We run buffets for hotels and conference caterers and need our own roll-top chafing dish: a table-top warmer that keeps cooked food hot over a water bath.
Guests open it and serve themselves, often one-handed. Staff set it up, carry it and wash it daily.

1. Quantity: 2,400 a year. Aim for a factory cost of 180 euros, including one food pan.
2. It takes Gastronorm GN 1/1 pans to EN 631: flange 530 x 325 mm, body through a 505 x 300 mm opening. The usual pan is 65 mm deep; some are 100 mm.
3. The bath holds up to 40 mm of water under the 65 mm pan and at least 15 mm under the 100 mm pan.
4. There is no power at the tables. Heat comes from two fuel cans in holders 90 mm across and 61 mm high, with at least 100 mm of air above them. Staff place them by eye, so the lid must neither touch them nor come between flame and bath.
5. Space on the table: 820 mm long, 500 mm deep and 560 mm high, with the lid in any position.
6. The lid moves with 25 N or less at its handle and stays wherever it is left. Both ends of its travel withstand a careless 100 N shove.
7. Empty mass is at most 20 kg. Two people carry it by its ends with 20 kg of water and food inside.
8. Lid and pans come off for washing without tools or loose small pieces. Expect steam, 100 °C at the bath, salty food and detergent.
9. House style: black body, bright handles.
10. A stainless sheet-metal shop will build it. We will pay for one dedicated forming tool, no more. Large cut edges are dressed by hand there, which costs labour.

The designer's answer:

**Where the open lid goes**

The lid has to cover a bath about 355 mm from front to back and still fit 500 mm of depth and 560 mm of height while it moves. A cover hinged along its rear edge, about 291 mm above the table, would stand 291 + 364 = 655 mm high when open. That is too high. So the lid is a half barrel that turns about a low axis, and its rear half sinks behind the pan.

The obvious axis is the barrel's own, 269 mm above the table. Turned 90 degrees about it, the lid's rear edge would stop only 22 mm behind the middle, over the flames. Each millimetre that I lower the pivot moves the open edge one back and one down; each millimetre that I move it back takes the edge one back and one up. With the pivot 27 mm lower and 14 mm further back, the edge stops 63 mm behind the middle and 74 mm above the table. A fuel holder on the shelf reaches 9 + 61 = 70 mm. The shelf's middle part is 132 mm wide, so a holder pushed to its rear edge has only its last 3 mm under the lid.

The barrel's size follows from the pan. The rear edge must pass the pan's rim, 172.5 mm behind the barrel's axis, with a running gap and a 6 mm inward lip. That gives a radius of 184 mm over the ridges.

A pressed lid would use up the one forming tool, and the bath needs that. I fold the shell from 0.8 mm stainless 304 in 15 flat facets on standard brake tools. The facets also give the handle posts flat seats. The lips are left open so that a cloth gets in.

**Holding the lid without a counterbalance**

The lid comes to about 3.7 kg. I estimate its centre of gravity 41 mm ahead of the pivot and 121 mm above it. Shut, its weight closes it with 1.5 N m. Fully open, it pulls the lid back with 3.7 x 9.81 x 0.121 = 4.4 N m.

A counterbalance spring would lighten the hand's work. But it adds cost. Inside the hinges, which come off with the lid, it wouldn't need uncoupling for washing. I start with friction hinges alone. At each pivot two disc springs press with 530 N on a stack of thrust washer, hinge plate and phenolic bush, and the bush presses on the lid's arm. The nut tightens on a shoulder of the pin, so nobody sets the drag. The two springs are squeezed 1.2 mm in all, so 0.1 mm of wear costs less than a tenth of that.

A recess leaves only the bush's rim bearing, at a mean radius of 19 mm. With friction of 0.2 there and 0.1 at the thrust washer, the drag is 2 x 530 x (0.2 x 19 + 0.1 x 12.5) = 5.4 N m. The bush isn't keyed to the hinge plate, so it may slip on that side instead, at about 15 mm; then the drag is 4.5 N m. Both exceed 4.4, the second only just. This also fixes the shell's gauge: at 1.2 mm it would gain about 0.95 kg and 1.4 N m, more than the hinges hold.

The hinge plates hang by lugs in open-topped slots. The lid lifts straight out with its hinges complete, through notches in the frame.

At 90 degrees a horn on each arm meets a fixed plate about 29.5 mm below the pivot. A 100 N shove at the bar, 241 mm from the pivot, puts 100 x 241 / (2 x 29.5) = 410 N on each horn. The horn is 10 x 3 mm and loaded 8 mm from its root: 410 x 8 / 50 = 66 MPa, or twice that if one horn meets first. I count on 230 MPa for 304.

**A stand with no back**

The lid rolls down behind the pan, so the frame can't support the pan there. A frame closed all round would be simpler but blocks the lid. I hang the water pan on a ring of 2.5 mm sheet, tied to the frame only at the front rail and by a bracket under each pivot. The brackets stand within 5 mm of the load's middle, so the rail only steadies the ring.

Contents, pans and ring weigh about 25.5 kg, or 125 N a bracket. The bracket's 40 x 3 mm neck sees 125 x 23 / 60 = 48 MPa in plain bending.

The frame is one folded band of 2 mm 304, 632 x 376 x 84 mm, with a ledge at each end that stiffens the wall and is notched for the hinge. A small channel inside each wall's foot makes a box against twist. Four 32 x 1.2 mm tube legs are welded to the outside of the end walls, clear of the lid. The H-shaped shelf, 2.5 mm thick, is clamped between legs and feet and ties the legs together.

On these four feet alone, an empty unit with its lid open would tip back at about 60 N. A 100 N shove would throw it over, perhaps with fuel burning. The legs need the end walls, so they can't stand far enough back. Instead a heel of 3 mm sheet is welded upright behind each rear leg. Its toe hangs 2 mm above the table, so the unit doesn't rock on six feet, and it catches the unit 260 mm behind the middle. The empty unit's 171 N then act 234 mm ahead of the toes and hold 171 x 0.234 = 40 N m. A 100 N shove along the bar's path passes the toes at 356 mm and turns with 36 N m, so it takes about 112 N to tip the unit. Each toe then carries about 107 N, 94 mm behind its leg. The weld is 100 mm high to spare the thin tube: 107 x 94 x 6 / 100² = 6 N per mm at its ends.

Carried full, the unit weighs 37 kg, so each side bar lifts about 180 N. The 12 mm bar spans 170 mm: 180 x 170 / 4 / 170 = 45 MPa.

**The bath**

The water pan is the piece that earns the forming tool: deep-drawn from 0.8 mm 304, with tapered walls and large corner radii. Its seat stands 17 mm above its outer rim. The food pan's flange overhangs the seat, so fingers get under it, and the shut lid's front lip rests on the rim. The floor lies 120 mm below the seat, which leaves 20 mm of water under a 100 mm pan.

**Making and assembling 2,400 a year**

Flat and folded pieces are laser-cut and bent on standard tools; all but the shelf and the hinge plates are then TIG-welded in jigs. Pins, posts, bars, bushes, leg inserts and caps are turned from bar. Posts and bars are free-cutting 303, polished; the caps are chromed brass. The black is heat-resistant powder, put on after welding, with the lid's inside and the friction faces masked. Food pan, feet, springs, washers, screws and nuts are bought in standard sizes.

The stand is welded and coated first, then gets its caps, side handles, shelf and feet. The lid's shell, backing strip, ends, arms and pins are welded and coated. Its handle is screwed on and the hinge stacks are tightened. The pans go in, then the lid drops into its pockets.

**Check against the brief**

1. Cost: not costed. Before release it must be worked out against the 180 euros, hand brushing included. One forming tool, stock tube, friction hinges and a bought food pan serve it.
2. GN 1/1: met. The pan's opening is 505 x 300 mm and the seat takes the 530 x 325 mm flange.
3. Water: met. There are 55 mm under the 65 mm pan and 20 mm under the 100 mm pan.
4. Fuel: met for air, missed for placing by eye. There are 117 mm of air above the holders. But the shelf has no rim: an overhanging holder still stands with its middle up to 66 mm back, its flame under the open lid. The shelf needs an upturned rear edge. The lid's edge passes 4 mm over a holder at the rear of the shelf, about 3 mm with the hinge's play taken up.
5. Space: met. It is 742 mm long, 488 mm deep from the shut lid's handle to the heels and 503 mm high at the handle's highest point. The open lid stays ahead of the heels' ends. Shut, it is 452 mm high.
6. Hand force: missed. Opening starts at 25 to 29 N; closing starts at 37 to 41 N. A lid held by friction alone needs at least twice its weight's torque to close, 36 N here. Staying put is to be tested: with weak springs or less friction the lid may sink gently over the last part of its travel. Before release each hinge must get a counterbalance spring and less drag; the springs' room and cost are to be worked out. The 100 N shove is also to be tested; I estimate 125 MPa at the lid ends' ears. With the lid open, the heels let an empty unit take about 112 N along the bar's path before it tips back. Pushed level, it tips at about 86 N when empty and at about 114 N with 5 kg of water in the bath. The empty unit thus misses 100 N; it needs about 1.6 kg of ballast at the front wall. The model doesn't have the counterbalance yet: it still has friction hinges alone, with their full drag.
7. Mass: met, about 17 kg of the 20 allowed; ballast and counterbalance springs must fit in the rest. Carrying 20 kg is to be tested; I estimate 92 MPa at the worst place, the brackets' tongues.
8. Washing: met for lifting out, not yet shown for corrosion. Lid and pans lift out, and the hinges stay on the lid. Resistance to steam, salt and detergent isn't shown: 303 pits sooner than 304, so posts and bars must pass a corrosion test or change to 304.
9. Style: met. The body is coated black; posts and bars are polished.
10. Shop: met on tooling, with one forming tool. Its stepped rim is the riskiest forming and must be proved on the first tool. Large cut edges still need brushing by hand.

Two points stay open. A gap of 3 to 4 mm stays open round the lid's ends and back, because they roll past the pan; whether two cans keep the food hot despite it needs a heat balance and a test. Nothing leads the lid's condensate back into the bath; a gutter or drip tray must be added.

design.py (build123d, millimetres) builds the pieces and their assembly, and ends with product, the parts list, where each made piece names the folder of its shop programs. Its other words: bodies: what moves as one, the first standing still; joins: how the copies of a body hold; joints: a tree, each at 0 in the pose drawn; holds_by: the pair that keeps a setting, or hand, or load; stops: copies that meet at the end of a range; order: each copy with the way it comes from, and how far; show: about six seconds of the product at work; carries: the load of its use; yearly: how many are made in a year; spec: the ratings, loads, sizes and flows of such a product.

FILE: design.py
"""Roll-top chafing dish for GN 1/1 pans, on a four-post stand."""
from math import cos, radians, tan

from build123d import *


# Frame: one folded band, open at the back so that the lid can roll through
FRAME_L, FRAME_W, FRAME_H, FRAME_T = 632, 376, 84, 2
FRAME_Z = 209
CORNER_R, FOLD_R = 8, 4  # outside radii
LEDGE_W = 35
RAIL_H = 70
RAIL_MITRE = 17  # room for the brake's punch
NOTCH_L, NOTCH_SIDE, NOTCH_DEPTH = 80, 16, 24  # the hinges drop in here
BEAM_W, BEAM_H, BEAM_L = 14, 22, FRAME_W - 2 * FRAME_T - 0.5
RELIEF = FRAME_T  # at the ends of the folds
LEDGE_FOLD = FRAME_W - 2 * (CORNER_R + RELIEF)
WALL_X = FRAME_L / 2 - FRAME_T
LEDGE_X = FRAME_L / 2 - LEDGE_W
BEAM_X = WALL_X - BEAM_W
M6, M8 = 6, 8
M6_CLEAR, M8_CLEAR = 6.6, 9

# Stand
FOOT_D, FOOT_H, FOOT_STUD = 36, 6.5, 20
SHELF_T, SHELF_W, SHELF_R = 2.5, 132, 25
EAR_R, HOLLOW_L, HOLLOW_DEPTH = 21, 182, 13
LEG_D, LEG_T, LEG_L = 32, 1.2, 286
LEG_BORE = LEG_D - 2 * LEG_T
LEG_X, LEG_Y, LEG_Z = (FRAME_L + LEG_D) / 2, 150, FOOT_H + SHELF_T  # each leg lies against the end wall; welded down both sides
INSERT_D = LEG_BORE - 0.4  # room for the tube's seam and scatter
INSERT_T, INSERT_BOSS, INSERT_H, INSERT_SUNK = 3, 16, 10, 3
HEEL_L, HEEL_H, HEEL_RISE, HEEL_TOE, HEEL_R = 98, 112, 12, 24, 4  # behind each rear leg, against tipping when the open lid is shoved
HEEL_Z = 2  # clear of the table, so that the unit stands on its four feet
CAP_H = 18
SPIGOT_D, SPIGOT_L = LEG_BORE + 0.05, 10  # as turned; a knurl, which is not drawn, raises it to 0.5 over the bore

# Handles
POST_D, POST_L, POST_DOME = 19, 55, 6
BAR_D, BAR_DOME, BAR_AT, BAR_OVERHANG = 12, 3, 35, 21
BAR_HOLE = BAR_D + 0.1
LID_POSTS, SIDE_POSTS, SIDE_POST_Z = 204, 170, 272
WASHER_T, SET_SCREW_L = 1.6, 10
STRIP_L, STRIP_W, STRIP_T = 260, 32, 2  # backs the lid's posts

# Lid: facets round the barrel's axis
LID_L, LID_R, LID_Z, LID_T, END_T = 552, 184, 269, 0.8, 1.2
FACETS, FACET, RIDGE_R = 15, 11.5, 2
LID_EDGE = 22  # above the barrel's axis
LIP = 6  # both long edges turn inward, open to a cloth; shut, the front lip lies on the water pan's rim
FIRST_RIDGE = 90 - FACETS * FACET / 2
LID_FLAT = LID_R * cos(radians(FACET / 2))
HANDLE_ANGLE, HANDLE_DROP = FIRST_RIDGE + 1.5 * FACET, 4  # on the second facet, below its middle

# The pivot lies below and behind the barrel's axis. Open, the lid's rear edge then stays higher than a 90 x 61 fuel holder,
# and behind its flame, wherever the holder stands on the shelf.
PIVOT_DROP, PIVOT_Y, OPEN = 27, 14, 90
PIVOT_Z = LID_Z - PIVOT_DROP

# Hinges: two disc springs press each hinge plate on a phenolic bush, and this on the arm. The nut is tightened on the pin's
# shoulder, which sets their squeeze. The hinges' drag holds the lid against its weight at every angle.
# The plates only hang in the ring brackets' pockets, so the lid lifts out through the notches for washing.
ARM_W, ARM_H, PLATE_T = 45, 110, 3
HORN_L, HORN_W = 33, 10  # the arm's stop horn
PLAY = 0.2  # in laser-cut holes
PIN_D, PIN_SPIGOT, PIN_THREAD, RUN_OUT = 12, 10, 9, 2
BUSH_D, BUSH_T, BUSH_NECK, BUSH_NECK_L, BUSH_BORE = 40, 6, 16, 4, 12.2
RECESS_D, RECESS_DEPTH = 36, 0.5  # the bush bears on the arm with its rim alone
THRUST_T, PIVOT_WASHER_T = 1.5, 3
DISC_T, DISC_FREE, DISC_SQUEEZE = 0.7, 1.6, 0.6  # drawn squeezed: 530 N, within 10% over the stack's scatter
DISC_H = DISC_FREE - DISC_SQUEEZE
PIN_SHOULDER = BUSH_T + PLATE_T + THRUST_T + 2 * DISC_H
HINGE_W, HINGE_DEPTH, LUG, LUG_Z, LEAD = 70, 24, 4, 18, 4  # hinge plate, its lugs and lead-in
POCKET_PLAY, SIDE_PLAY = 0.5, 1  # across the plate, and along the pivot at each end
FLOOR_DROP, CHEEK_TOP, TONGUE_W, TONGUE_LAP = 28, 30, 40, 16  # ring bracket
ARM_X = LID_L / 2
HINGE_X = ARM_X + PLATE_T + BUSH_T
PLATE_R = 2 * PLATE_T  # outside radius of the bracket's folds
POCKET_Y = (HINGE_W + POCKET_PLAY) / 2 + PLATE_T  # over the cheeks
CHEEK_ROOT = PLATE_R - PLATE_T - FLOOR_DROP

# Pans. The water pan's rim steps up to a seat under the lid. The food pan overhangs this seat, so that fingers get under it.
PAN_T, PAN_TAPER, PAN_CORNER_R, PAN_FLOOR_R, PAN_EDGE_R = 0.8, 4, 40, 30, 3.2
RIM_CORNER_R = 10
PAN_Y = -5  # the rim lies under the lid's front lip; the rear lip rolls past it with 4 to spare
WATER_RIM, WATER_SKIRT = (543, 355), 9
WATER_MOUTH, WATER_DEPTH = (505, 300), 120  # EN 631 GN 1/1 opening; 20 of water under a pan 100 deep
SEAT_W, SEAT_H = 10, 17
FOOD_RIM, FOOD_MOUTH, FOOD_DEPTH, FOOD_SKIRT = (530, 325), (500, 295), 65, 4  # EN 631 GN 1/1-65
RING_H, RING_T, RING_GAP = 48, 2.5, 3  # the ring stands in the groove under the seat
RING_L, RING_W = (size + 2 * (RING_GAP + RING_T) for size in WATER_MOUTH)
RING_R = PAN_CORNER_R + RING_GAP + RING_T
SEAT_Z = LID_Z + LID_EDGE + SEAT_H
RING_Z = SEAT_Z - PAN_T - RING_H
RAIL_W = (FRAME_W - RING_W) / 2 + PAN_Y
TONGUE_TOP = RING_Z + TONGUE_LAP - PIVOT_Z

UP = (Align.CENTER, Align.CENTER, Align.MIN)
DOWN = (Align.CENTER, Align.CENTER, Align.MAX)
SIDES = (1, -1)


def folded(points, radius, thickness):
    """Section of a folded sheet; points run anticlockwise along its outside."""
    with BuildSketch(mode=Mode.PRIVATE) as section:
        with BuildLine():
            FilletPolyline(points, radius=radius)
            offset(amount=thickness, side=Side.LEFT)
        make_face()
    return section.sketch


def ledge():
    """The flat of the right ledge. It runs on over the corners, where it is welded down."""
    with BuildSketch(mode=Mode.PRIVATE) as plan:
        RectangleRounded(FRAME_L, FRAME_W, CORNER_R)
        with Locations((LEDGE_X, 0)):
            Rectangle(LEDGE_W - FOLD_R, FRAME_W, align=(Align.MIN, Align.CENTER), mode=Mode.INTERSECT)
        with BuildLine():
            front, back = (LEDGE_X + NOTCH_SIDE, -NOTCH_L / 2), (LEDGE_X + NOTCH_SIDE, NOTCH_L / 2)
            Polyline(back, (LEDGE_X, NOTCH_L / 2), (LEDGE_X, -NOTCH_L / 2), front)
            ThreePointArc(front, (LEDGE_X + NOTCH_DEPTH, 0), back)
        make_face(mode=Mode.SUBTRACT)
    return plan.sketch


def wall_cuts():
    """Room for the ledge's fold, its reliefs, and the screw holes of an end wall."""
    with BuildSketch(mode=Mode.PRIVATE) as cuts:
        with Locations((0, FRAME_H)):
            Rectangle(LEDGE_FOLD + 2 * RELIEF, 2 * FOLD_R)
        with Locations([(s * (LEDGE_FOLD + RELIEF) / 2, FRAME_H - FOLD_R) for s in SIDES]):
            SlotCenterToCenter(RELIEF, RELIEF, rotation=90)
        with Locations([(s * SIDE_POSTS / 2, SIDE_POST_Z - FRAME_Z) for s in SIDES]):
            Circle(M6_CLEAR / 2)
    return cuts.sketch


def rail_cut():
    """The right half of the front is lowered to the rail's fold."""
    with BuildSketch(mode=Mode.PRIVATE) as cut:
        with Locations((0, RAIL_H - FOLD_R)):
            Rectangle(LEDGE_X, FRAME_H, align=Align.MIN)
        with Locations((LEDGE_X - RELIEF / 2, RAIL_H - FOLD_R)):
            SlotCenterToCenter(RELIEF, RELIEF, rotation=90)
    return cut.sketch


def make_frame():
    x, y = FRAME_L / 2, FRAME_W / 2
    with BuildPart() as frame:
        with BuildSketch():  # right half of the band
            add(folded([(0, -y), (x, -y), (x, y), (LEDGE_X, y)], CORNER_R, FRAME_T))
        extrude(amount=FRAME_H - FRAME_T)
        for plane, cut in ((Plane.XZ.offset(y), rail_cut()), (Plane.YZ.offset(x), wall_cuts())):
            with BuildSketch(plane):
                add(cut)
            extrude(amount=-FRAME_T, mode=Mode.SUBTRACT)
        with BuildSketch(Plane.XY.offset(FRAME_H)):
            add(ledge())
        extrude(amount=-FRAME_T)
        with BuildSketch(Plane.XZ):  # fold of the ledge
            add(folded([(x, FRAME_H - 2 * FOLD_R), (x, FRAME_H), (x - 2 * FOLD_R, FRAME_H)], FOLD_R, FRAME_T))
        extrude(amount=LEDGE_FOLD / 2, both=True)
        with BuildSketch(Plane.YZ):  # rail, out to the pan ring
            add(folded([(RAIL_W - y, RAIL_H), (-y, RAIL_H), (-y, 0)], FOLD_R, FRAME_T))
        extrude(amount=LEDGE_X - RELIEF)
        chamfer(frame.edges().filter_by(Axis.Z).filter_by_position(Axis.Y, RAIL_W - y, RAIL_W - y).sort_by(Axis.X)[-1], RAIL_MITRE)
        mirror(about=Plane.YZ)
    return frame.part


def make_end_beam():
    """A channel that closes the end wall's foot to a box, against the twist from side handle and legs."""
    with BuildPart() as beam:
        with BuildSketch(Plane.XZ):
            add(folded([(BEAM_W, BEAM_H), (0, BEAM_H), (0, 0), (BEAM_W, 0)], FOLD_R, FRAME_T))
        extrude(amount=BEAM_L / 2, both=True)
        fillet(beam.edges().filter_by(Axis.Z).group_by(Axis.X)[-1], CORNER_R - FRAME_T)
    return beam.part


def make_pan_ring():
    with BuildPart() as ring:
        with BuildSketch():
            RectangleRounded(RING_L, RING_W, RING_R)
            offset(amount=-RING_T, mode=Mode.SUBTRACT)
        extrude(amount=RING_H)
    return ring.part


def bracket_cheek():
    """One side of the hinge's pocket, from the pivot's height. It reaches over the end beam; its slot holds the hinge plate's lug both ways."""
    beam, finger, step = FRAME_Z + BEAM_H - PIVOT_Z, HINGE_X - SIDE_PLAY, HINGE_X + PLATE_T + SIDE_PLAY
    mouth = CHEEK_TOP - LEAD
    with BuildSketch(mode=Mode.PRIVATE) as cheek:
        Polygon((LEDGE_X, CHEEK_ROOT), (BEAM_X, CHEEK_ROOT), (BEAM_X, beam), (WALL_X, beam), (WALL_X, CHEEK_TOP), (step + LEAD, CHEEK_TOP),
                (step, mouth), (step, LUG_Z), (finger, LUG_Z), (finger, mouth), (LEDGE_X, mouth), align=None)
        chamfer(cheek.vertices().sort_by_distance((finger, mouth))[0], LEAD / 2)
    return cheek.sketch


def bracket_floor():
    """The flat between the bracket's three folds."""
    tongue = RING_L / 2 + PLATE_R
    with BuildSketch(mode=Mode.PRIVATE) as floor:
        with Locations((tongue, 0)):
            Rectangle(BEAM_X - tongue, TONGUE_W, align=(Align.MIN, Align.CENTER))
        with Locations((LEDGE_X, 0)):
            Rectangle(BEAM_X - LEDGE_X, 2 * (POCKET_Y - PLATE_R), align=(Align.MIN, Align.CENTER))
        fillet(floor.vertices().sort_by_distance((LEDGE_X, 0))[:2], PLATE_T / 2)
    return floor.sketch


def make_ring_bracket():
    """Welded to end wall and beam. Its cheeks hold the hinge plate; its tongue carries the pan ring and stops the open lid."""
    floor = -FLOOR_DROP - PLATE_T
    with BuildPart() as bracket:
        with BuildSketch(Plane.XY.offset(floor)):
            add(bracket_floor())
        extrude(amount=PLATE_T)
        with BuildSketch(Plane.XZ):
            add(folded([(RING_L / 2, TONGUE_TOP), (RING_L / 2, floor), (LEDGE_X, floor)], PLATE_R, PLATE_T))
        extrude(amount=TONGUE_W / 2, both=True)
        with BuildSketch(Plane.YZ.offset(LEDGE_X)):
            add(folded([(-POCKET_Y, 0), (-POCKET_Y, floor), (POCKET_Y, floor), (POCKET_Y, 0)], PLATE_R, PLATE_T))
        extrude(amount=BEAM_X - LEDGE_X)
        with BuildSketch(Plane.XZ.offset(POCKET_Y), Plane.XZ.offset(PLATE_T - POCKET_Y)):
            add(bracket_cheek())
        extrude(amount=-PLATE_T)
    return bracket.part


def make_hinge_plate():
    """It hangs by its lugs between the bracket's cheeks, which keep it from turning."""
    with BuildPart() as plate:
        with BuildSketch() as outline:
            with Locations((0, LUG_Z)):
                Rectangle(HINGE_W, LUG_Z + HINGE_DEPTH, align=(Align.CENTER, Align.MAX))
                chamfer(outline.vertices().group_by(Axis.Y)[0], LEAD)
                RectangleRounded(HINGE_W + 2 * LUG, LUG, PLATE_T / 2, align=(Align.CENTER, Align.MIN))
            with Locations((PIVOT_Y, 0)):
                Circle((BUSH_NECK + PLAY) / 2, mode=Mode.SUBTRACT)
        extrude(amount=PLATE_T)
    return plate.part


def lid_outline():
    """Edges and ridges of the lid, from back to front, about the barrel's axis."""
    ridges = [Vector(LID_R, 0).rotate(Axis.Z, FIRST_RIDGE + k * FACET) for k in range(1, FACETS)]
    edge = ridges[0].X + (ridges[0].Y - LID_EDGE) * tan(radians(FIRST_RIDGE + FACET / 2))
    return [Vector(edge, LID_EDGE), *ridges, Vector(-edge, LID_EDGE)]


HANDLE_FACET = Rot(90 - HANDLE_ANGLE, 0, 0) * Pos(0, 0, LID_FLAT)
LID_POST_HOLES = [Pos(s * LID_POSTS / 2, -HANDLE_DROP) for s in SIDES]
LID_POST_SEATS = [HANDLE_FACET * hole for hole in LID_POST_HOLES]


def make_lid_shell():
    points, lip = lid_outline(), Vector(LIP, 0)
    with BuildPart() as shell:
        with BuildSketch(Plane.YZ):
            add(folded([points[0] - lip, *points, points[-1] + lip], RIDGE_R, LID_T))
        extrude(amount=LID_L / 2 - END_T, both=True)
        with Locations(LID_POST_SEATS):
            Hole(M6_CLEAR / 2, 2 * LID_T)
    return shell.part


def make_handle_strip():
    with BuildPart() as strip:
        with BuildSketch():
            RectangleRounded(STRIP_L, STRIP_W, STRIP_W / 4)
            with Locations(LID_POST_HOLES):
                Circle(M6_CLEAR / 2, mode=Mode.SUBTRACT)
        extrude(amount=STRIP_T)
    return strip.part


def make_lid_end():
    """An ear runs down behind the arm: the pin passes through both, and their flush edges set the arm square."""
    with BuildPart() as end:
        with BuildSketch() as panel:
            Polygon(lid_outline(), align=None)
            fillet(panel.vertices(), RIDGE_R)
            with Locations((0, -PIVOT_DROP)):
                SlotCenterPoint((0, ARM_H / 2), (0, 0), ARM_W)
                SlotCenterPoint((PIVOT_Y / 2, 0), (0, 0), ARM_W)
            with Locations((PIVOT_Y, -PIVOT_DROP)):
                Circle((PIN_SPIGOT + PLAY) / 2, mode=Mode.SUBTRACT)
        extrude(amount=END_T)
    return end.part


def make_pivot_arm():
    """Below the ledge its foot reaches back round the pivot. Open, its horn meets the back of the ring bracket's tongue."""
    with BuildPart() as arm:
        with BuildSketch():
            SlotCenterPoint((0, (ARM_H - ARM_W / 2) / 2), (0, 0), ARM_W)
            SlotCenterPoint((PIVOT_Y / 2, 0), (0, 0), ARM_W)
            with Locations((PIVOT_Y, TONGUE_W / 2 - PIVOT_Y)):
                RectangleRounded(HORN_L, HORN_W, PLATE_T / 2, align=Align.MIN)
            with Locations((PIVOT_Y, 0)):
                Circle((PIN_SPIGOT + PLAY) / 2, mode=Mode.SUBTRACT)
        extrude(amount=PLATE_T)
    return arm.part


def make_pivot_pin():
    with BuildPart() as pin:
        Cylinder(PIN_SPIGOT / 2, PLATE_T + END_T, align=DOWN)
        Cylinder(PIN_D / 2, PIN_SHOULDER, align=UP)
        Cylinder(M8 / 2, PIN_SHOULDER + PIN_THREAD, align=UP)
        chamfer(pin.edges().sort_by(Axis.Z)[-1], 1)
    return pin.part


def make_friction_bush():
    with BuildPart() as bush:
        Cylinder(BUSH_D / 2, BUSH_T, align=DOWN)
        Cylinder(BUSH_NECK / 2, BUSH_NECK_L, align=UP)
        Hole(BUSH_BORE / 2)
        with Locations((0, 0, -BUSH_T)):
            Cylinder(RECESS_D / 2, RECESS_DEPTH, align=UP, mode=Mode.SUBTRACT)
    return bush.part


def domed(d, length, dome):
    """A round bar from z = 0 that ends in a spherical dome."""
    with BuildPart(mode=Mode.PRIVATE) as bar:
        with BuildSketch(Plane.XZ):
            with BuildLine():
                Polyline((0, length), (0, 0), (d / 2, 0), (d / 2, length - dome))
                TangentArc((0, length), (d / 2, length - dome), tangent=(1, 0))
            make_face()
        revolve(axis=Axis.Z)
    return bar.part


def make_handle_post():
    with BuildPart() as post:
        add(domed(POST_D, POST_L, POST_DOME))
        with Locations(Plane.YZ * Pos(0, BAR_AT)):
            Hole(BAR_HOLE / 2)
        Cylinder(M6 / 2, BAR_AT, align=UP, mode=Mode.SUBTRACT)  # tapped for set screw and screw
    return post.part


def make_bar(posts):
    with BuildPart() as bar:
        add(domed(BAR_D, posts / 2 + BAR_OVERHANG, BAR_DOME))
        mirror(about=Plane.XY)
    return bar.part


def make_lid_bar():
    return make_bar(LID_POSTS)


def make_side_bar():
    return make_bar(SIDE_POSTS)


def make_leg():
    with BuildPart() as leg:
        Cylinder(LEG_D / 2, LEG_L, align=UP)
        Hole(LEG_BORE / 2)
    return leg.part


def make_leg_insert():
    with BuildPart() as insert:
        Cylinder(INSERT_D / 2, INSERT_T, align=UP)
        Cylinder(INSERT_BOSS / 2, INSERT_H, align=UP)
        Hole(M8 / 2)  # tapped for the foot
    return insert.part


def make_leg_cap():
    with BuildPart() as cap:
        add(domed(LEG_D, CAP_H, LEG_D / 2))
        Cylinder(SPIGOT_D / 2, SPIGOT_L, align=DOWN)
        chamfer(cap.edges().sort_by(Axis.Z)[0], 1)
    return cap.part


def make_heel():
    """An upright plate behind a rear leg. Its underside rises to the leg, clear of the shelf."""
    with BuildPart() as heel:
        with BuildSketch() as side:
            Polygon((0, HEEL_RISE), (HEEL_L - HEEL_TOE, 0), (HEEL_L, 0), (HEEL_L, HEEL_RISE), (0, HEEL_H), align=None)
            fillet(side.vertices().group_by(Axis.X)[-1], HEEL_R)
        extrude(amount=PLATE_T / 2, both=True)
    return heel.part


def make_shelf():
    inner, outer = LEG_X - EAR_R, LEG_X + EAR_R
    with BuildPart() as shelf:
        with BuildSketch():
            with BuildLine():
                FilletPolyline((0, SHELF_W / 2), (inner, SHELF_W / 2), (inner, LEG_Y), radius=SHELF_R)
                CenterArc((LEG_X, LEG_Y), EAR_R, 0, 180)
                Line((outer, LEG_Y), (outer, HOLLOW_L / 2))
                mirror(about=Plane.XZ)
                SagittaArc((outer, -HOLLOW_L / 2), (outer, HOLLOW_L / 2), HOLLOW_DEPTH)
                mirror(about=Plane.YZ)
            make_face()
            with GridLocations(2 * LEG_X, 2 * LEG_Y, 2, 2):
                Circle(M8_CLEAR / 2, mode=Mode.SUBTRACT)
        extrude(amount=SHELF_T)
    return shelf.part


def pan_form(rim, mouth, depth, seat=0, under=0):
    """All that lies below a pan's upper face, or below the face that is `under` it. The rim lies `seat` lower than the mouth."""
    wider = under * tan(radians(45 - PAN_TAPER / 2))
    with BuildPart(mode=Mode.PRIVATE) as form:
        with BuildSketch(Plane.XY.offset(-seat - under)):
            RectangleRounded(rim[0] - 2 * under, rim[1] - 2 * under, RIM_CORNER_R - under)
        extrude(amount=under - depth - PAN_FLOOR_R)
        fillet(form.edges().group_by(Axis.Z)[-1], PAN_EDGE_R - under)
        if seat:
            with BuildSketch(Plane.XY.offset(-seat - under)):
                RectangleRounded(*mouth, PAN_CORNER_R)
                offset(amount=SEAT_W - wider)
            extrude(amount=seat, taper=PAN_TAPER)
            fillet(form.faces().filter_by(Plane.XY).sort_by(Axis.Z)[1].inner_wires()[0].edges(), PAN_EDGE_R - PAN_T + under)
            fillet(form.faces().sort_by(Axis.Z)[-1].edges(), PAN_EDGE_R - under)
        with BuildSketch(Plane.XY.offset(-under)):
            RectangleRounded(mouth[0] + 2 * wider, mouth[1] + 2 * wider, PAN_CORNER_R + wider)
        extrude(amount=-depth, taper=PAN_TAPER, mode=Mode.SUBTRACT)
        fillet(form.faces().filter_by(Plane.XY).sort_by(Axis.Z)[1].edges(), PAN_FLOOR_R + under)
        fillet(form.faces().sort_by(Axis.Z)[-1].inner_wires()[0].edges(), PAN_EDGE_R - under)
    return form.part


def make_pan(rim, mouth, depth, skirt, seat=0):
    with BuildPart() as pan:
        add(pan_form(rim, mouth, depth, seat))
        add(pan_form(rim, mouth, depth, seat, PAN_T), mode=Mode.SUBTRACT)
        with BuildSketch(Plane.XY.offset(-seat - skirt)):  # the turned-down edge is trimmed
            Rectangle(*rim)
            RectangleRounded(RING_L, RING_W, RING_R, mode=Mode.SUBTRACT)
        extrude(amount=-2 * depth, mode=Mode.SUBTRACT)
    return pan.part


def make_water_pan():
    return make_pan(WATER_RIM, WATER_MOUTH, WATER_DEPTH, WATER_SKIRT, SEAT_H)


# Bought parts
def make_food_pan():
    return make_pan(FOOD_RIM, FOOD_MOUTH, FOOD_DEPTH, FOOD_SKIRT)


def make_foot():
    with BuildPart() as foot:
        Cylinder(FOOT_D / 2, FOOT_H, align=DOWN)
        fillet(foot.edges().sort_by(Axis.Z)[0], FOOT_H / 2)
        Cylinder(M8 / 2, FOOT_STUD, align=UP)
    return foot.part


def make_washer(bore, outside, thickness):
    with BuildPart() as washer:
        Cylinder(outside / 2, thickness, align=UP)
        Hole(bore / 2)
    return washer.part

def make_disc_spring():
    cone = DISC_H - DISC_T
    with BuildPart() as disc:
        with BuildSketch(Plane.XZ):
            Polygon((12.5, 0), (12.5, DISC_T), (6.1, DISC_T + cone), (6.1, cone), align=None)
        revolve(axis=Axis.Z)
    return disc.part


def make_pivot_nut():
    with BuildPart() as nut:
        with BuildSketch():
            RegularPolygon(6.5, 6, major_radius=False)
        extrude(amount=4)
        Hole(M8 / 2)
    return nut.part


def make_post_screw():
    with BuildPart() as screw:
        with BuildSketch():
            RegularPolygon(5, 6, major_radius=False)
        extrude(amount=4)
        Cylinder(M6 / 2, 12, align=DOWN)
    return screw.part


def make_set_screw():
    with BuildPart() as screw:
        Cylinder(M6 / 2, SET_SCREW_L, align=DOWN)
        chamfer(screw.edges().sort_by(Axis.Z)[0], 0.6)
        with BuildSketch():
            RegularPolygon(1.5, 6, major_radius=False)
        extrude(amount=-3.9, mode=Mode.SUBTRACT)
    return screw.part


if __name__ == "__main__":
    frame, end_beam, pan_ring, ring_bracket = make_frame(), make_end_beam(), make_pan_ring(), make_ring_bracket()
    lid_shell, lid_end, strip, arm = make_lid_shell(), make_lid_end(), make_handle_strip(), make_pivot_arm()
    pin, bush, hinge_plate, disc, pivot_nut = make_pivot_pin(), make_friction_bush(), make_hinge_plate(), make_disc_spring(), make_pivot_nut()
    post, lid_bar, side_bar, post_screw, set_screw = make_handle_post(), make_lid_bar(), make_side_bar(), make_post_screw(), make_set_screw()

    leg, insert, cap, heel, shelf, foot = make_leg(), make_leg_insert(), make_leg_cap(), make_heel(), make_shelf(), make_foot()
    water_pan, food_pan = make_water_pan(), make_food_pan()
    washer, pivot_washer, thrust_washer = make_washer(6.4, 18, WASHER_T), make_washer(9, 28, PIVOT_WASHER_T), make_washer(16.2, 30, THRUST_T)

    ends = [Rot(0, 0, 0), Rot(0, 0, 180)]  # right, left
    outward, flip = Rot(0, 90, 0), Rot(180, 0, 0)
    barrel, axis, upright = Pos(0, 0, LID_Z), Pos(0, 0, PIVOT_Z), Plane.YZ.location
    legs = [end * Pos(LEG_X, s * LEG_Y, 0) for end in ends for s in SIDES]
    side_seats = [end * Pos(FRAME_L / 2, s * SIDE_POSTS / 2, SIDE_POST_Z) * upright for end in ends for s in SIDES]
    seats = [(barrel * seat, LID_T + STRIP_T) for seat in LID_POST_SEATS] + [(seat, FRAME_T) for seat in side_seats]
    pivots = [Pos(0, PIVOT_Y) * end * axis * upright * Pos(0, 0, ARM_X + PLATE_T) for end in ends]  # on the arms' outer faces

    assembly = Compound(children=[
        Pos(0, 0, FRAME_Z) * frame,  # Frame-1
        *[end * Pos(BEAM_X, 0, FRAME_Z) * end_beam for end in ends],  # End beam
        Pos(0, PAN_Y, RING_Z) * pan_ring,  # Pan ring-1
        *[end * axis * ring_bracket for end in ends],  # Ring bracket
        *[place * Pos(0, 0, LEG_Z) * leg for place in legs],  # Leg
        *[place * Pos(0, 0, LEG_Z + INSERT_SUNK) * insert for place in legs],  # Leg insert
        *[place * Pos(0, 0, LEG_Z + LEG_L) * cap for place in legs],  # Leg cap
        *[Pos(s * LEG_X, LEG_Y + LEG_D / 2, HEEL_Z) * upright * heel for s in SIDES],  # Heel
        Pos(0, 0, FOOT_H) * shelf,  # Shelf-1
        *[place * Pos(0, 0, FOOT_H) * foot for place in legs],  # Foot
        Pos(0, PAN_Y, SEAT_Z) * water_pan,  # Water pan-1
        Pos(0, PAN_Y, SEAT_Z + PAN_T) * food_pan,  # Food pan-1
        barrel * lid_shell,  # Lid shell-1
        barrel * HANDLE_FACET * Pos(0, 0, -LID_T - STRIP_T) * strip,  # Handle strip-1
        *[barrel * upright * Pos(0, 0, x) * lid_end for x in (ARM_X - END_T, -ARM_X)],  # Lid end
        *[axis * upright * Pos(0, 0, x) * arm for x in (ARM_X, -ARM_X - PLATE_T)],  # Pivot arm
        *[place * pin for place in pivots],  # Pivot pin
        *[place * Pos(0, 0, BUSH_T) * bush for place in pivots],  # Friction bush
        *[axis * upright * Pos(0, 0, x) * hinge_plate for x in (HINGE_X, -HINGE_X - PLATE_T)],  # Hinge plate
        *[place * Pos(0, 0, BUSH_T + PLATE_T) * thrust_washer for place in pivots],  # Thrust washer
        *[place * Pos(0, 0, PIN_SHOULDER - 2 * DISC_H) * disc for place in pivots],  # Disc spring
        *[place * Pos(0, 0, PIN_SHOULDER) * flip * disc for place in pivots],  # Disc spring
        *[place * Pos(0, 0, PIN_SHOULDER) * pivot_washer for place in pivots],  # Pivot washer
        *[place * Pos(0, 0, PIN_SHOULDER + PIVOT_WASHER_T) * pivot_nut for place in pivots],  # Pivot nut
        *[seat * post for seat, _ in seats],  # Handle post
        *[seat * Pos(0, 0, BAR_AT - BAR_D / 2 - SET_SCREW_L) * flip * set_screw for seat, _ in seats],  # Set screw
        *[seat * flip * Pos(0, 0, sheet) * washer for seat, sheet in seats],  # Post washer
        *[seat * flip * Pos(0, 0, sheet + WASHER_T) * post_screw for seat, sheet in seats],  # Post screw
        barrel * LID_POST_SEATS[0] * Pos(-LID_POSTS / 2, 0, BAR_AT) * outward * lid_bar,  # Lid bar-1
        *[end * Pos(FRAME_L / 2 + BAR_AT, 0, SIDE_POST_Z) * Rot(90, 0, 0) * side_bar for end in ends],  # Side bar
    ])

STEEL, FREE_STEEL, BRASS = "stainless steel 304", "stainless steel 303", "brass C360"
SPRING_STEEL, PHENOLIC = "stainless spring steel 301", "phenolic laminate"
BLACK, BRIGHT = "black paint", "polished stainless steel"  # the black is a heat-resistant powder coat
A2 = {"material": STEEL, "finish": "stainless steel"}
X, Y, Z = Vector(1, 0, 0), Vector(0, 1, 0), Vector(0, 0, 1)
HANDLE_WAY = -Y.rotate(Axis.X, -HANDLE_ANGLE)
ENDS = ((1, X), (2, -X))  # copy number and outward direction, right and left


def made(name, finish, material=STEEL, **more):
    return {name: {"folder": name.lower().replace(" ", "_"), "material": material, "finish": finish, **more}}


def thread(male, d, pitch, start, end):
    return [{"male": male, "d": d, "pitch": pitch, "from": [0, 0, start], "to": [0, 0, end]}]


def copies(name, *numbers):
    return [f"{name}-{n}" for n in numbers]


def put(names, way=None, travel=30):
    return {"put": names, "from": way, "travel": travel} if way else {"put": names}


def from_below(names, out):
    """Washers and screws come up inside the sheet, then go out through it."""
    return [{"put": [name], "path": [-35 * out, -FRAME_Z / 2 * Z]} for name in names]


def handle_steps(name, bar, first, along, out):
    """The posts are slid onto the bar and locked; screws from inside then hold them."""
    posts = (first, first + 1)
    return [
        {"group": name, "steps": [
            put([bar]),
            *[put(copies("Handle post", n), along * way, 40) for n, way in zip(posts, SIDES)],
            put(copies("Set screw", *posts), -out, 35)]},
        put([f"@{name}"], out),
        *from_below(copies("Post washer", *posts) + copies("Post screw", *posts), out)]


def leg_steps(n, out):
    return [{"group": f"leg {n}", "steps": [put(copies("Leg", n)), put(copies("Leg insert", n), -Z)]}, put([f"@leg {n}"], out)]


def hinge_stack(n):
    return [f"Friction bush-{n}", f"Hinge plate-{n}", f"Thrust washer-{n}", *copies("Disc spring", n, n + 2), f"Pivot washer-{n}", f"Pivot nut-{n}"]


product = {
    "name": "Roll-top chafing dish GN 1/1",
    "yearly": 2400,
    "pieces": {
        **made("Frame", BLACK), **made("End beam", BLACK), **made("Pan ring", BLACK), **made("Ring bracket", BLACK), **made("Shelf", BLACK),
        **made("Leg", BLACK), **made("Heel", BLACK), **made("Leg insert", BLACK, threads=thread(False, M8, 1.25, 0, INSERT_H)), **made("Leg cap", "chrome", BRASS),
        **made("Lid shell", BLACK, inside="stainless steel"), **made("Handle strip", "stainless steel"),
        **made("Lid end", BLACK), **made("Pivot arm", BLACK),  # the ends' inner faces and the arms' friction faces are bare
        **made("Pivot pin", "stainless steel", threads=thread(True, M8, 1.25, PIN_SHOULDER + RUN_OUT, PIN_SHOULDER + PIN_THREAD)),
        **made("Hinge plate", "stainless steel"), **made("Friction bush", "brown plastic", PHENOLIC),
        **made("Water pan", BRIGHT),
        **made("Handle post", BRIGHT, FREE_STEEL), **made("Lid bar", BRIGHT, FREE_STEEL), **made("Side bar", BRIGHT, FREE_STEEL),
        "Food pan": {"bought": "Gastronorm pan EN 631 GN 1/1-65, stainless 0.8", "material": STEEL, "finish": BRIGHT, "grams": 1570},
        "Foot": {"bought": "foot, nylon base 36 x 6.5 with non-slip TPE sole, stainless stud M8 x 20 with locking patch, 100 kg", "material": "PA6", "finish": "white plastic", "grams": 18, "threads": thread(True, M8, 1.25, 0, FOOT_STUD)},
        "Post washer": {"bought": "large washer ISO7093 M6, 18 x 1.6, stainless", **A2, "grams": 2.8},
        "Pivot washer": {"bought": "extra large washer ISO7094 M8, 28 x 3, stainless", **A2, "grams": 13},
        "Thrust washer": {"bought": "thrust washer ISO6525, 16 x 30 x 1.5, bronze with PTFE face", "material": "phosphor bronze", "finish": "bronze", "grams": 6},
        "Disc spring": {"bought": "disc spring DIN 2093 C, 25 x 12.2 x 0.7, 600 N, stainless", "material": SPRING_STEEL, "finish": "stainless steel", "grams": 2},
        "Post screw": {"bought": "ISO4017 M6x12 with locking patch", **A2},
        "Set screw": {"bought": "ISO4026 M6x10 with locking patch", **A2},
        "Pivot nut": {"bought": "ISO4035 M8 with locking patch", **A2},
    },
    "bodies": {
        "stand": ["Frame-1"],
        "lid": ["Lid shell-1", "Handle strip-1", "Lid bar-1", *copies("Disc spring", 1, 2, 3, 4), *[copy for name in (
            "Lid end", "Pivot arm", "Pivot pin", "Thrust washer", "Pivot washer", "Pivot nut",
            "Handle post", "Set screw", "Post washer", "Post screw") for copy in copies(name, 1, 2)]],
    },
    "joins": [  # TIG; inside the lid, the handle strip and the arms are welded tight all round and ground smooth
        *[[copy, "Frame-1", "weld"] for copy in ("Pan ring-1", *copies("End beam", 1, 2), *copies("Leg", 1, 2, 3, 4))],
        *[[f"Ring bracket-{n}", other, "weld"] for n in (1, 2) for other in ("Frame-1", f"End beam-{n}", "Pan ring-1")],
        *[[copy, "Lid shell-1", "weld"] for copy in ("Handle strip-1", *copies("Lid end", 1, 2))],
        *[[f"Lid end-{n}", f"{other}-{n}", "weld"] for n in (1, 2) for other in ("Pivot arm", "Pivot pin")],  # the pin from inside, flush
        *[[f"Leg insert-{n}", f"Leg-{n}", "weld"] for n in range(1, 5)],
        ["Heel-1", "Leg-1", "weld"],
        ["Heel-2", "Leg-4", "weld"],
        *[[f"Leg cap-{n}", f"Leg-{n}", "press"] for n in range(1, 5)],
        *[[f"Hinge plate-{n}", f"Ring bracket-{n}", "rests"] for n in (1, 2)],
        ["Water pan-1", "Pan ring-1", "rests"],
        ["Food pan-1", "Water pan-1", "rests"],
    ],
    "joints": [{"name": "lid", "type": "hinge", "on": "stand", "moves": "lid", "at": [0, PIVOT_Y, PIVOT_Z], "axis": -X, "range": [0, OPEN],
                "holds_by": ["Friction bush-1", "Pivot arm-1"]}],  # both hinges drag alike, at the bush and at the thrust washer
    "stops": [{"joint": "lid", "at": 0, "between": ["Lid shell-1", "Water pan-1"]},
              *[{"joint": "lid", "at": OPEN, "between": [f"Pivot arm-{n}", f"Ring bracket-{n}"]} for n in (1, 2)]],
    "order": [  # stand and lid are coated once welded, before anything is screwed on or the caps go in
        put(["Frame-1"]),
        *[put(copies(name, n), -out, 70) for name in ("End beam", "Ring bracket") for n, out in ENDS],
        put(["Pan ring-1"], Z, 80),
        *[step for n, out in enumerate((X, X, -X, -X), 1) for step in leg_steps(n, out)],
        put(copies("Heel", 1, 2), Y),
        put(copies("Leg cap", 1, 2, 3, 4), Z),
        *handle_steps("right handle", "Side bar-1", 3, Y, X),
        *handle_steps("left handle", "Side bar-2", 5, -Y, -X),
        put(["Shelf-1"], -Z),
        put(copies("Foot", 1, 2, 3, 4), -Z),
        put(["Water pan-1"], Z, 140),
        put(["Food pan-1"], Z, 90),
        {"group": "lid", "steps": [
            put(["Lid shell-1"]),
            put(["Handle strip-1"], -HANDLE_WAY),
            *[put(copies(name, n), out) for name in ("Lid end", "Pivot arm", "Pivot pin") for n, out in ENDS],
            *handle_steps("lid handle", "Lid bar-1", 1, X, HANDLE_WAY),
            *[put([copy], out) for n, out in ENDS for copy in hinge_stack(n)]]},
        put(["@lid"], Z, 120),
    ],
    "show": [{"move": {"lid": OPEN}, "seconds": 2.5}, {"move": {"lid": OPEN}, "seconds": 1}, {"move": {"lid": 0}, "seconds": 2.5}],
    "carries": [{"on": ["Water pan-1"], "newtons": 200}],
    "spec": {"size": [740, 490, 470],
             "work": [{"drive": "lid", "by": "hand", "out": "lid", "travel": OPEN}],
             "hot": {"Water pan-1": 100, "Food pan-1": 100},
             "loads": [{"joint": "lid", "newtons": 100},  # a hand's full force against either stop
                       *[{"on": f"Side bar-{n}", "newtons": 180, "way": Z} for n in (1, 2)]]},  # carried full: 20 kg and its own 17
}
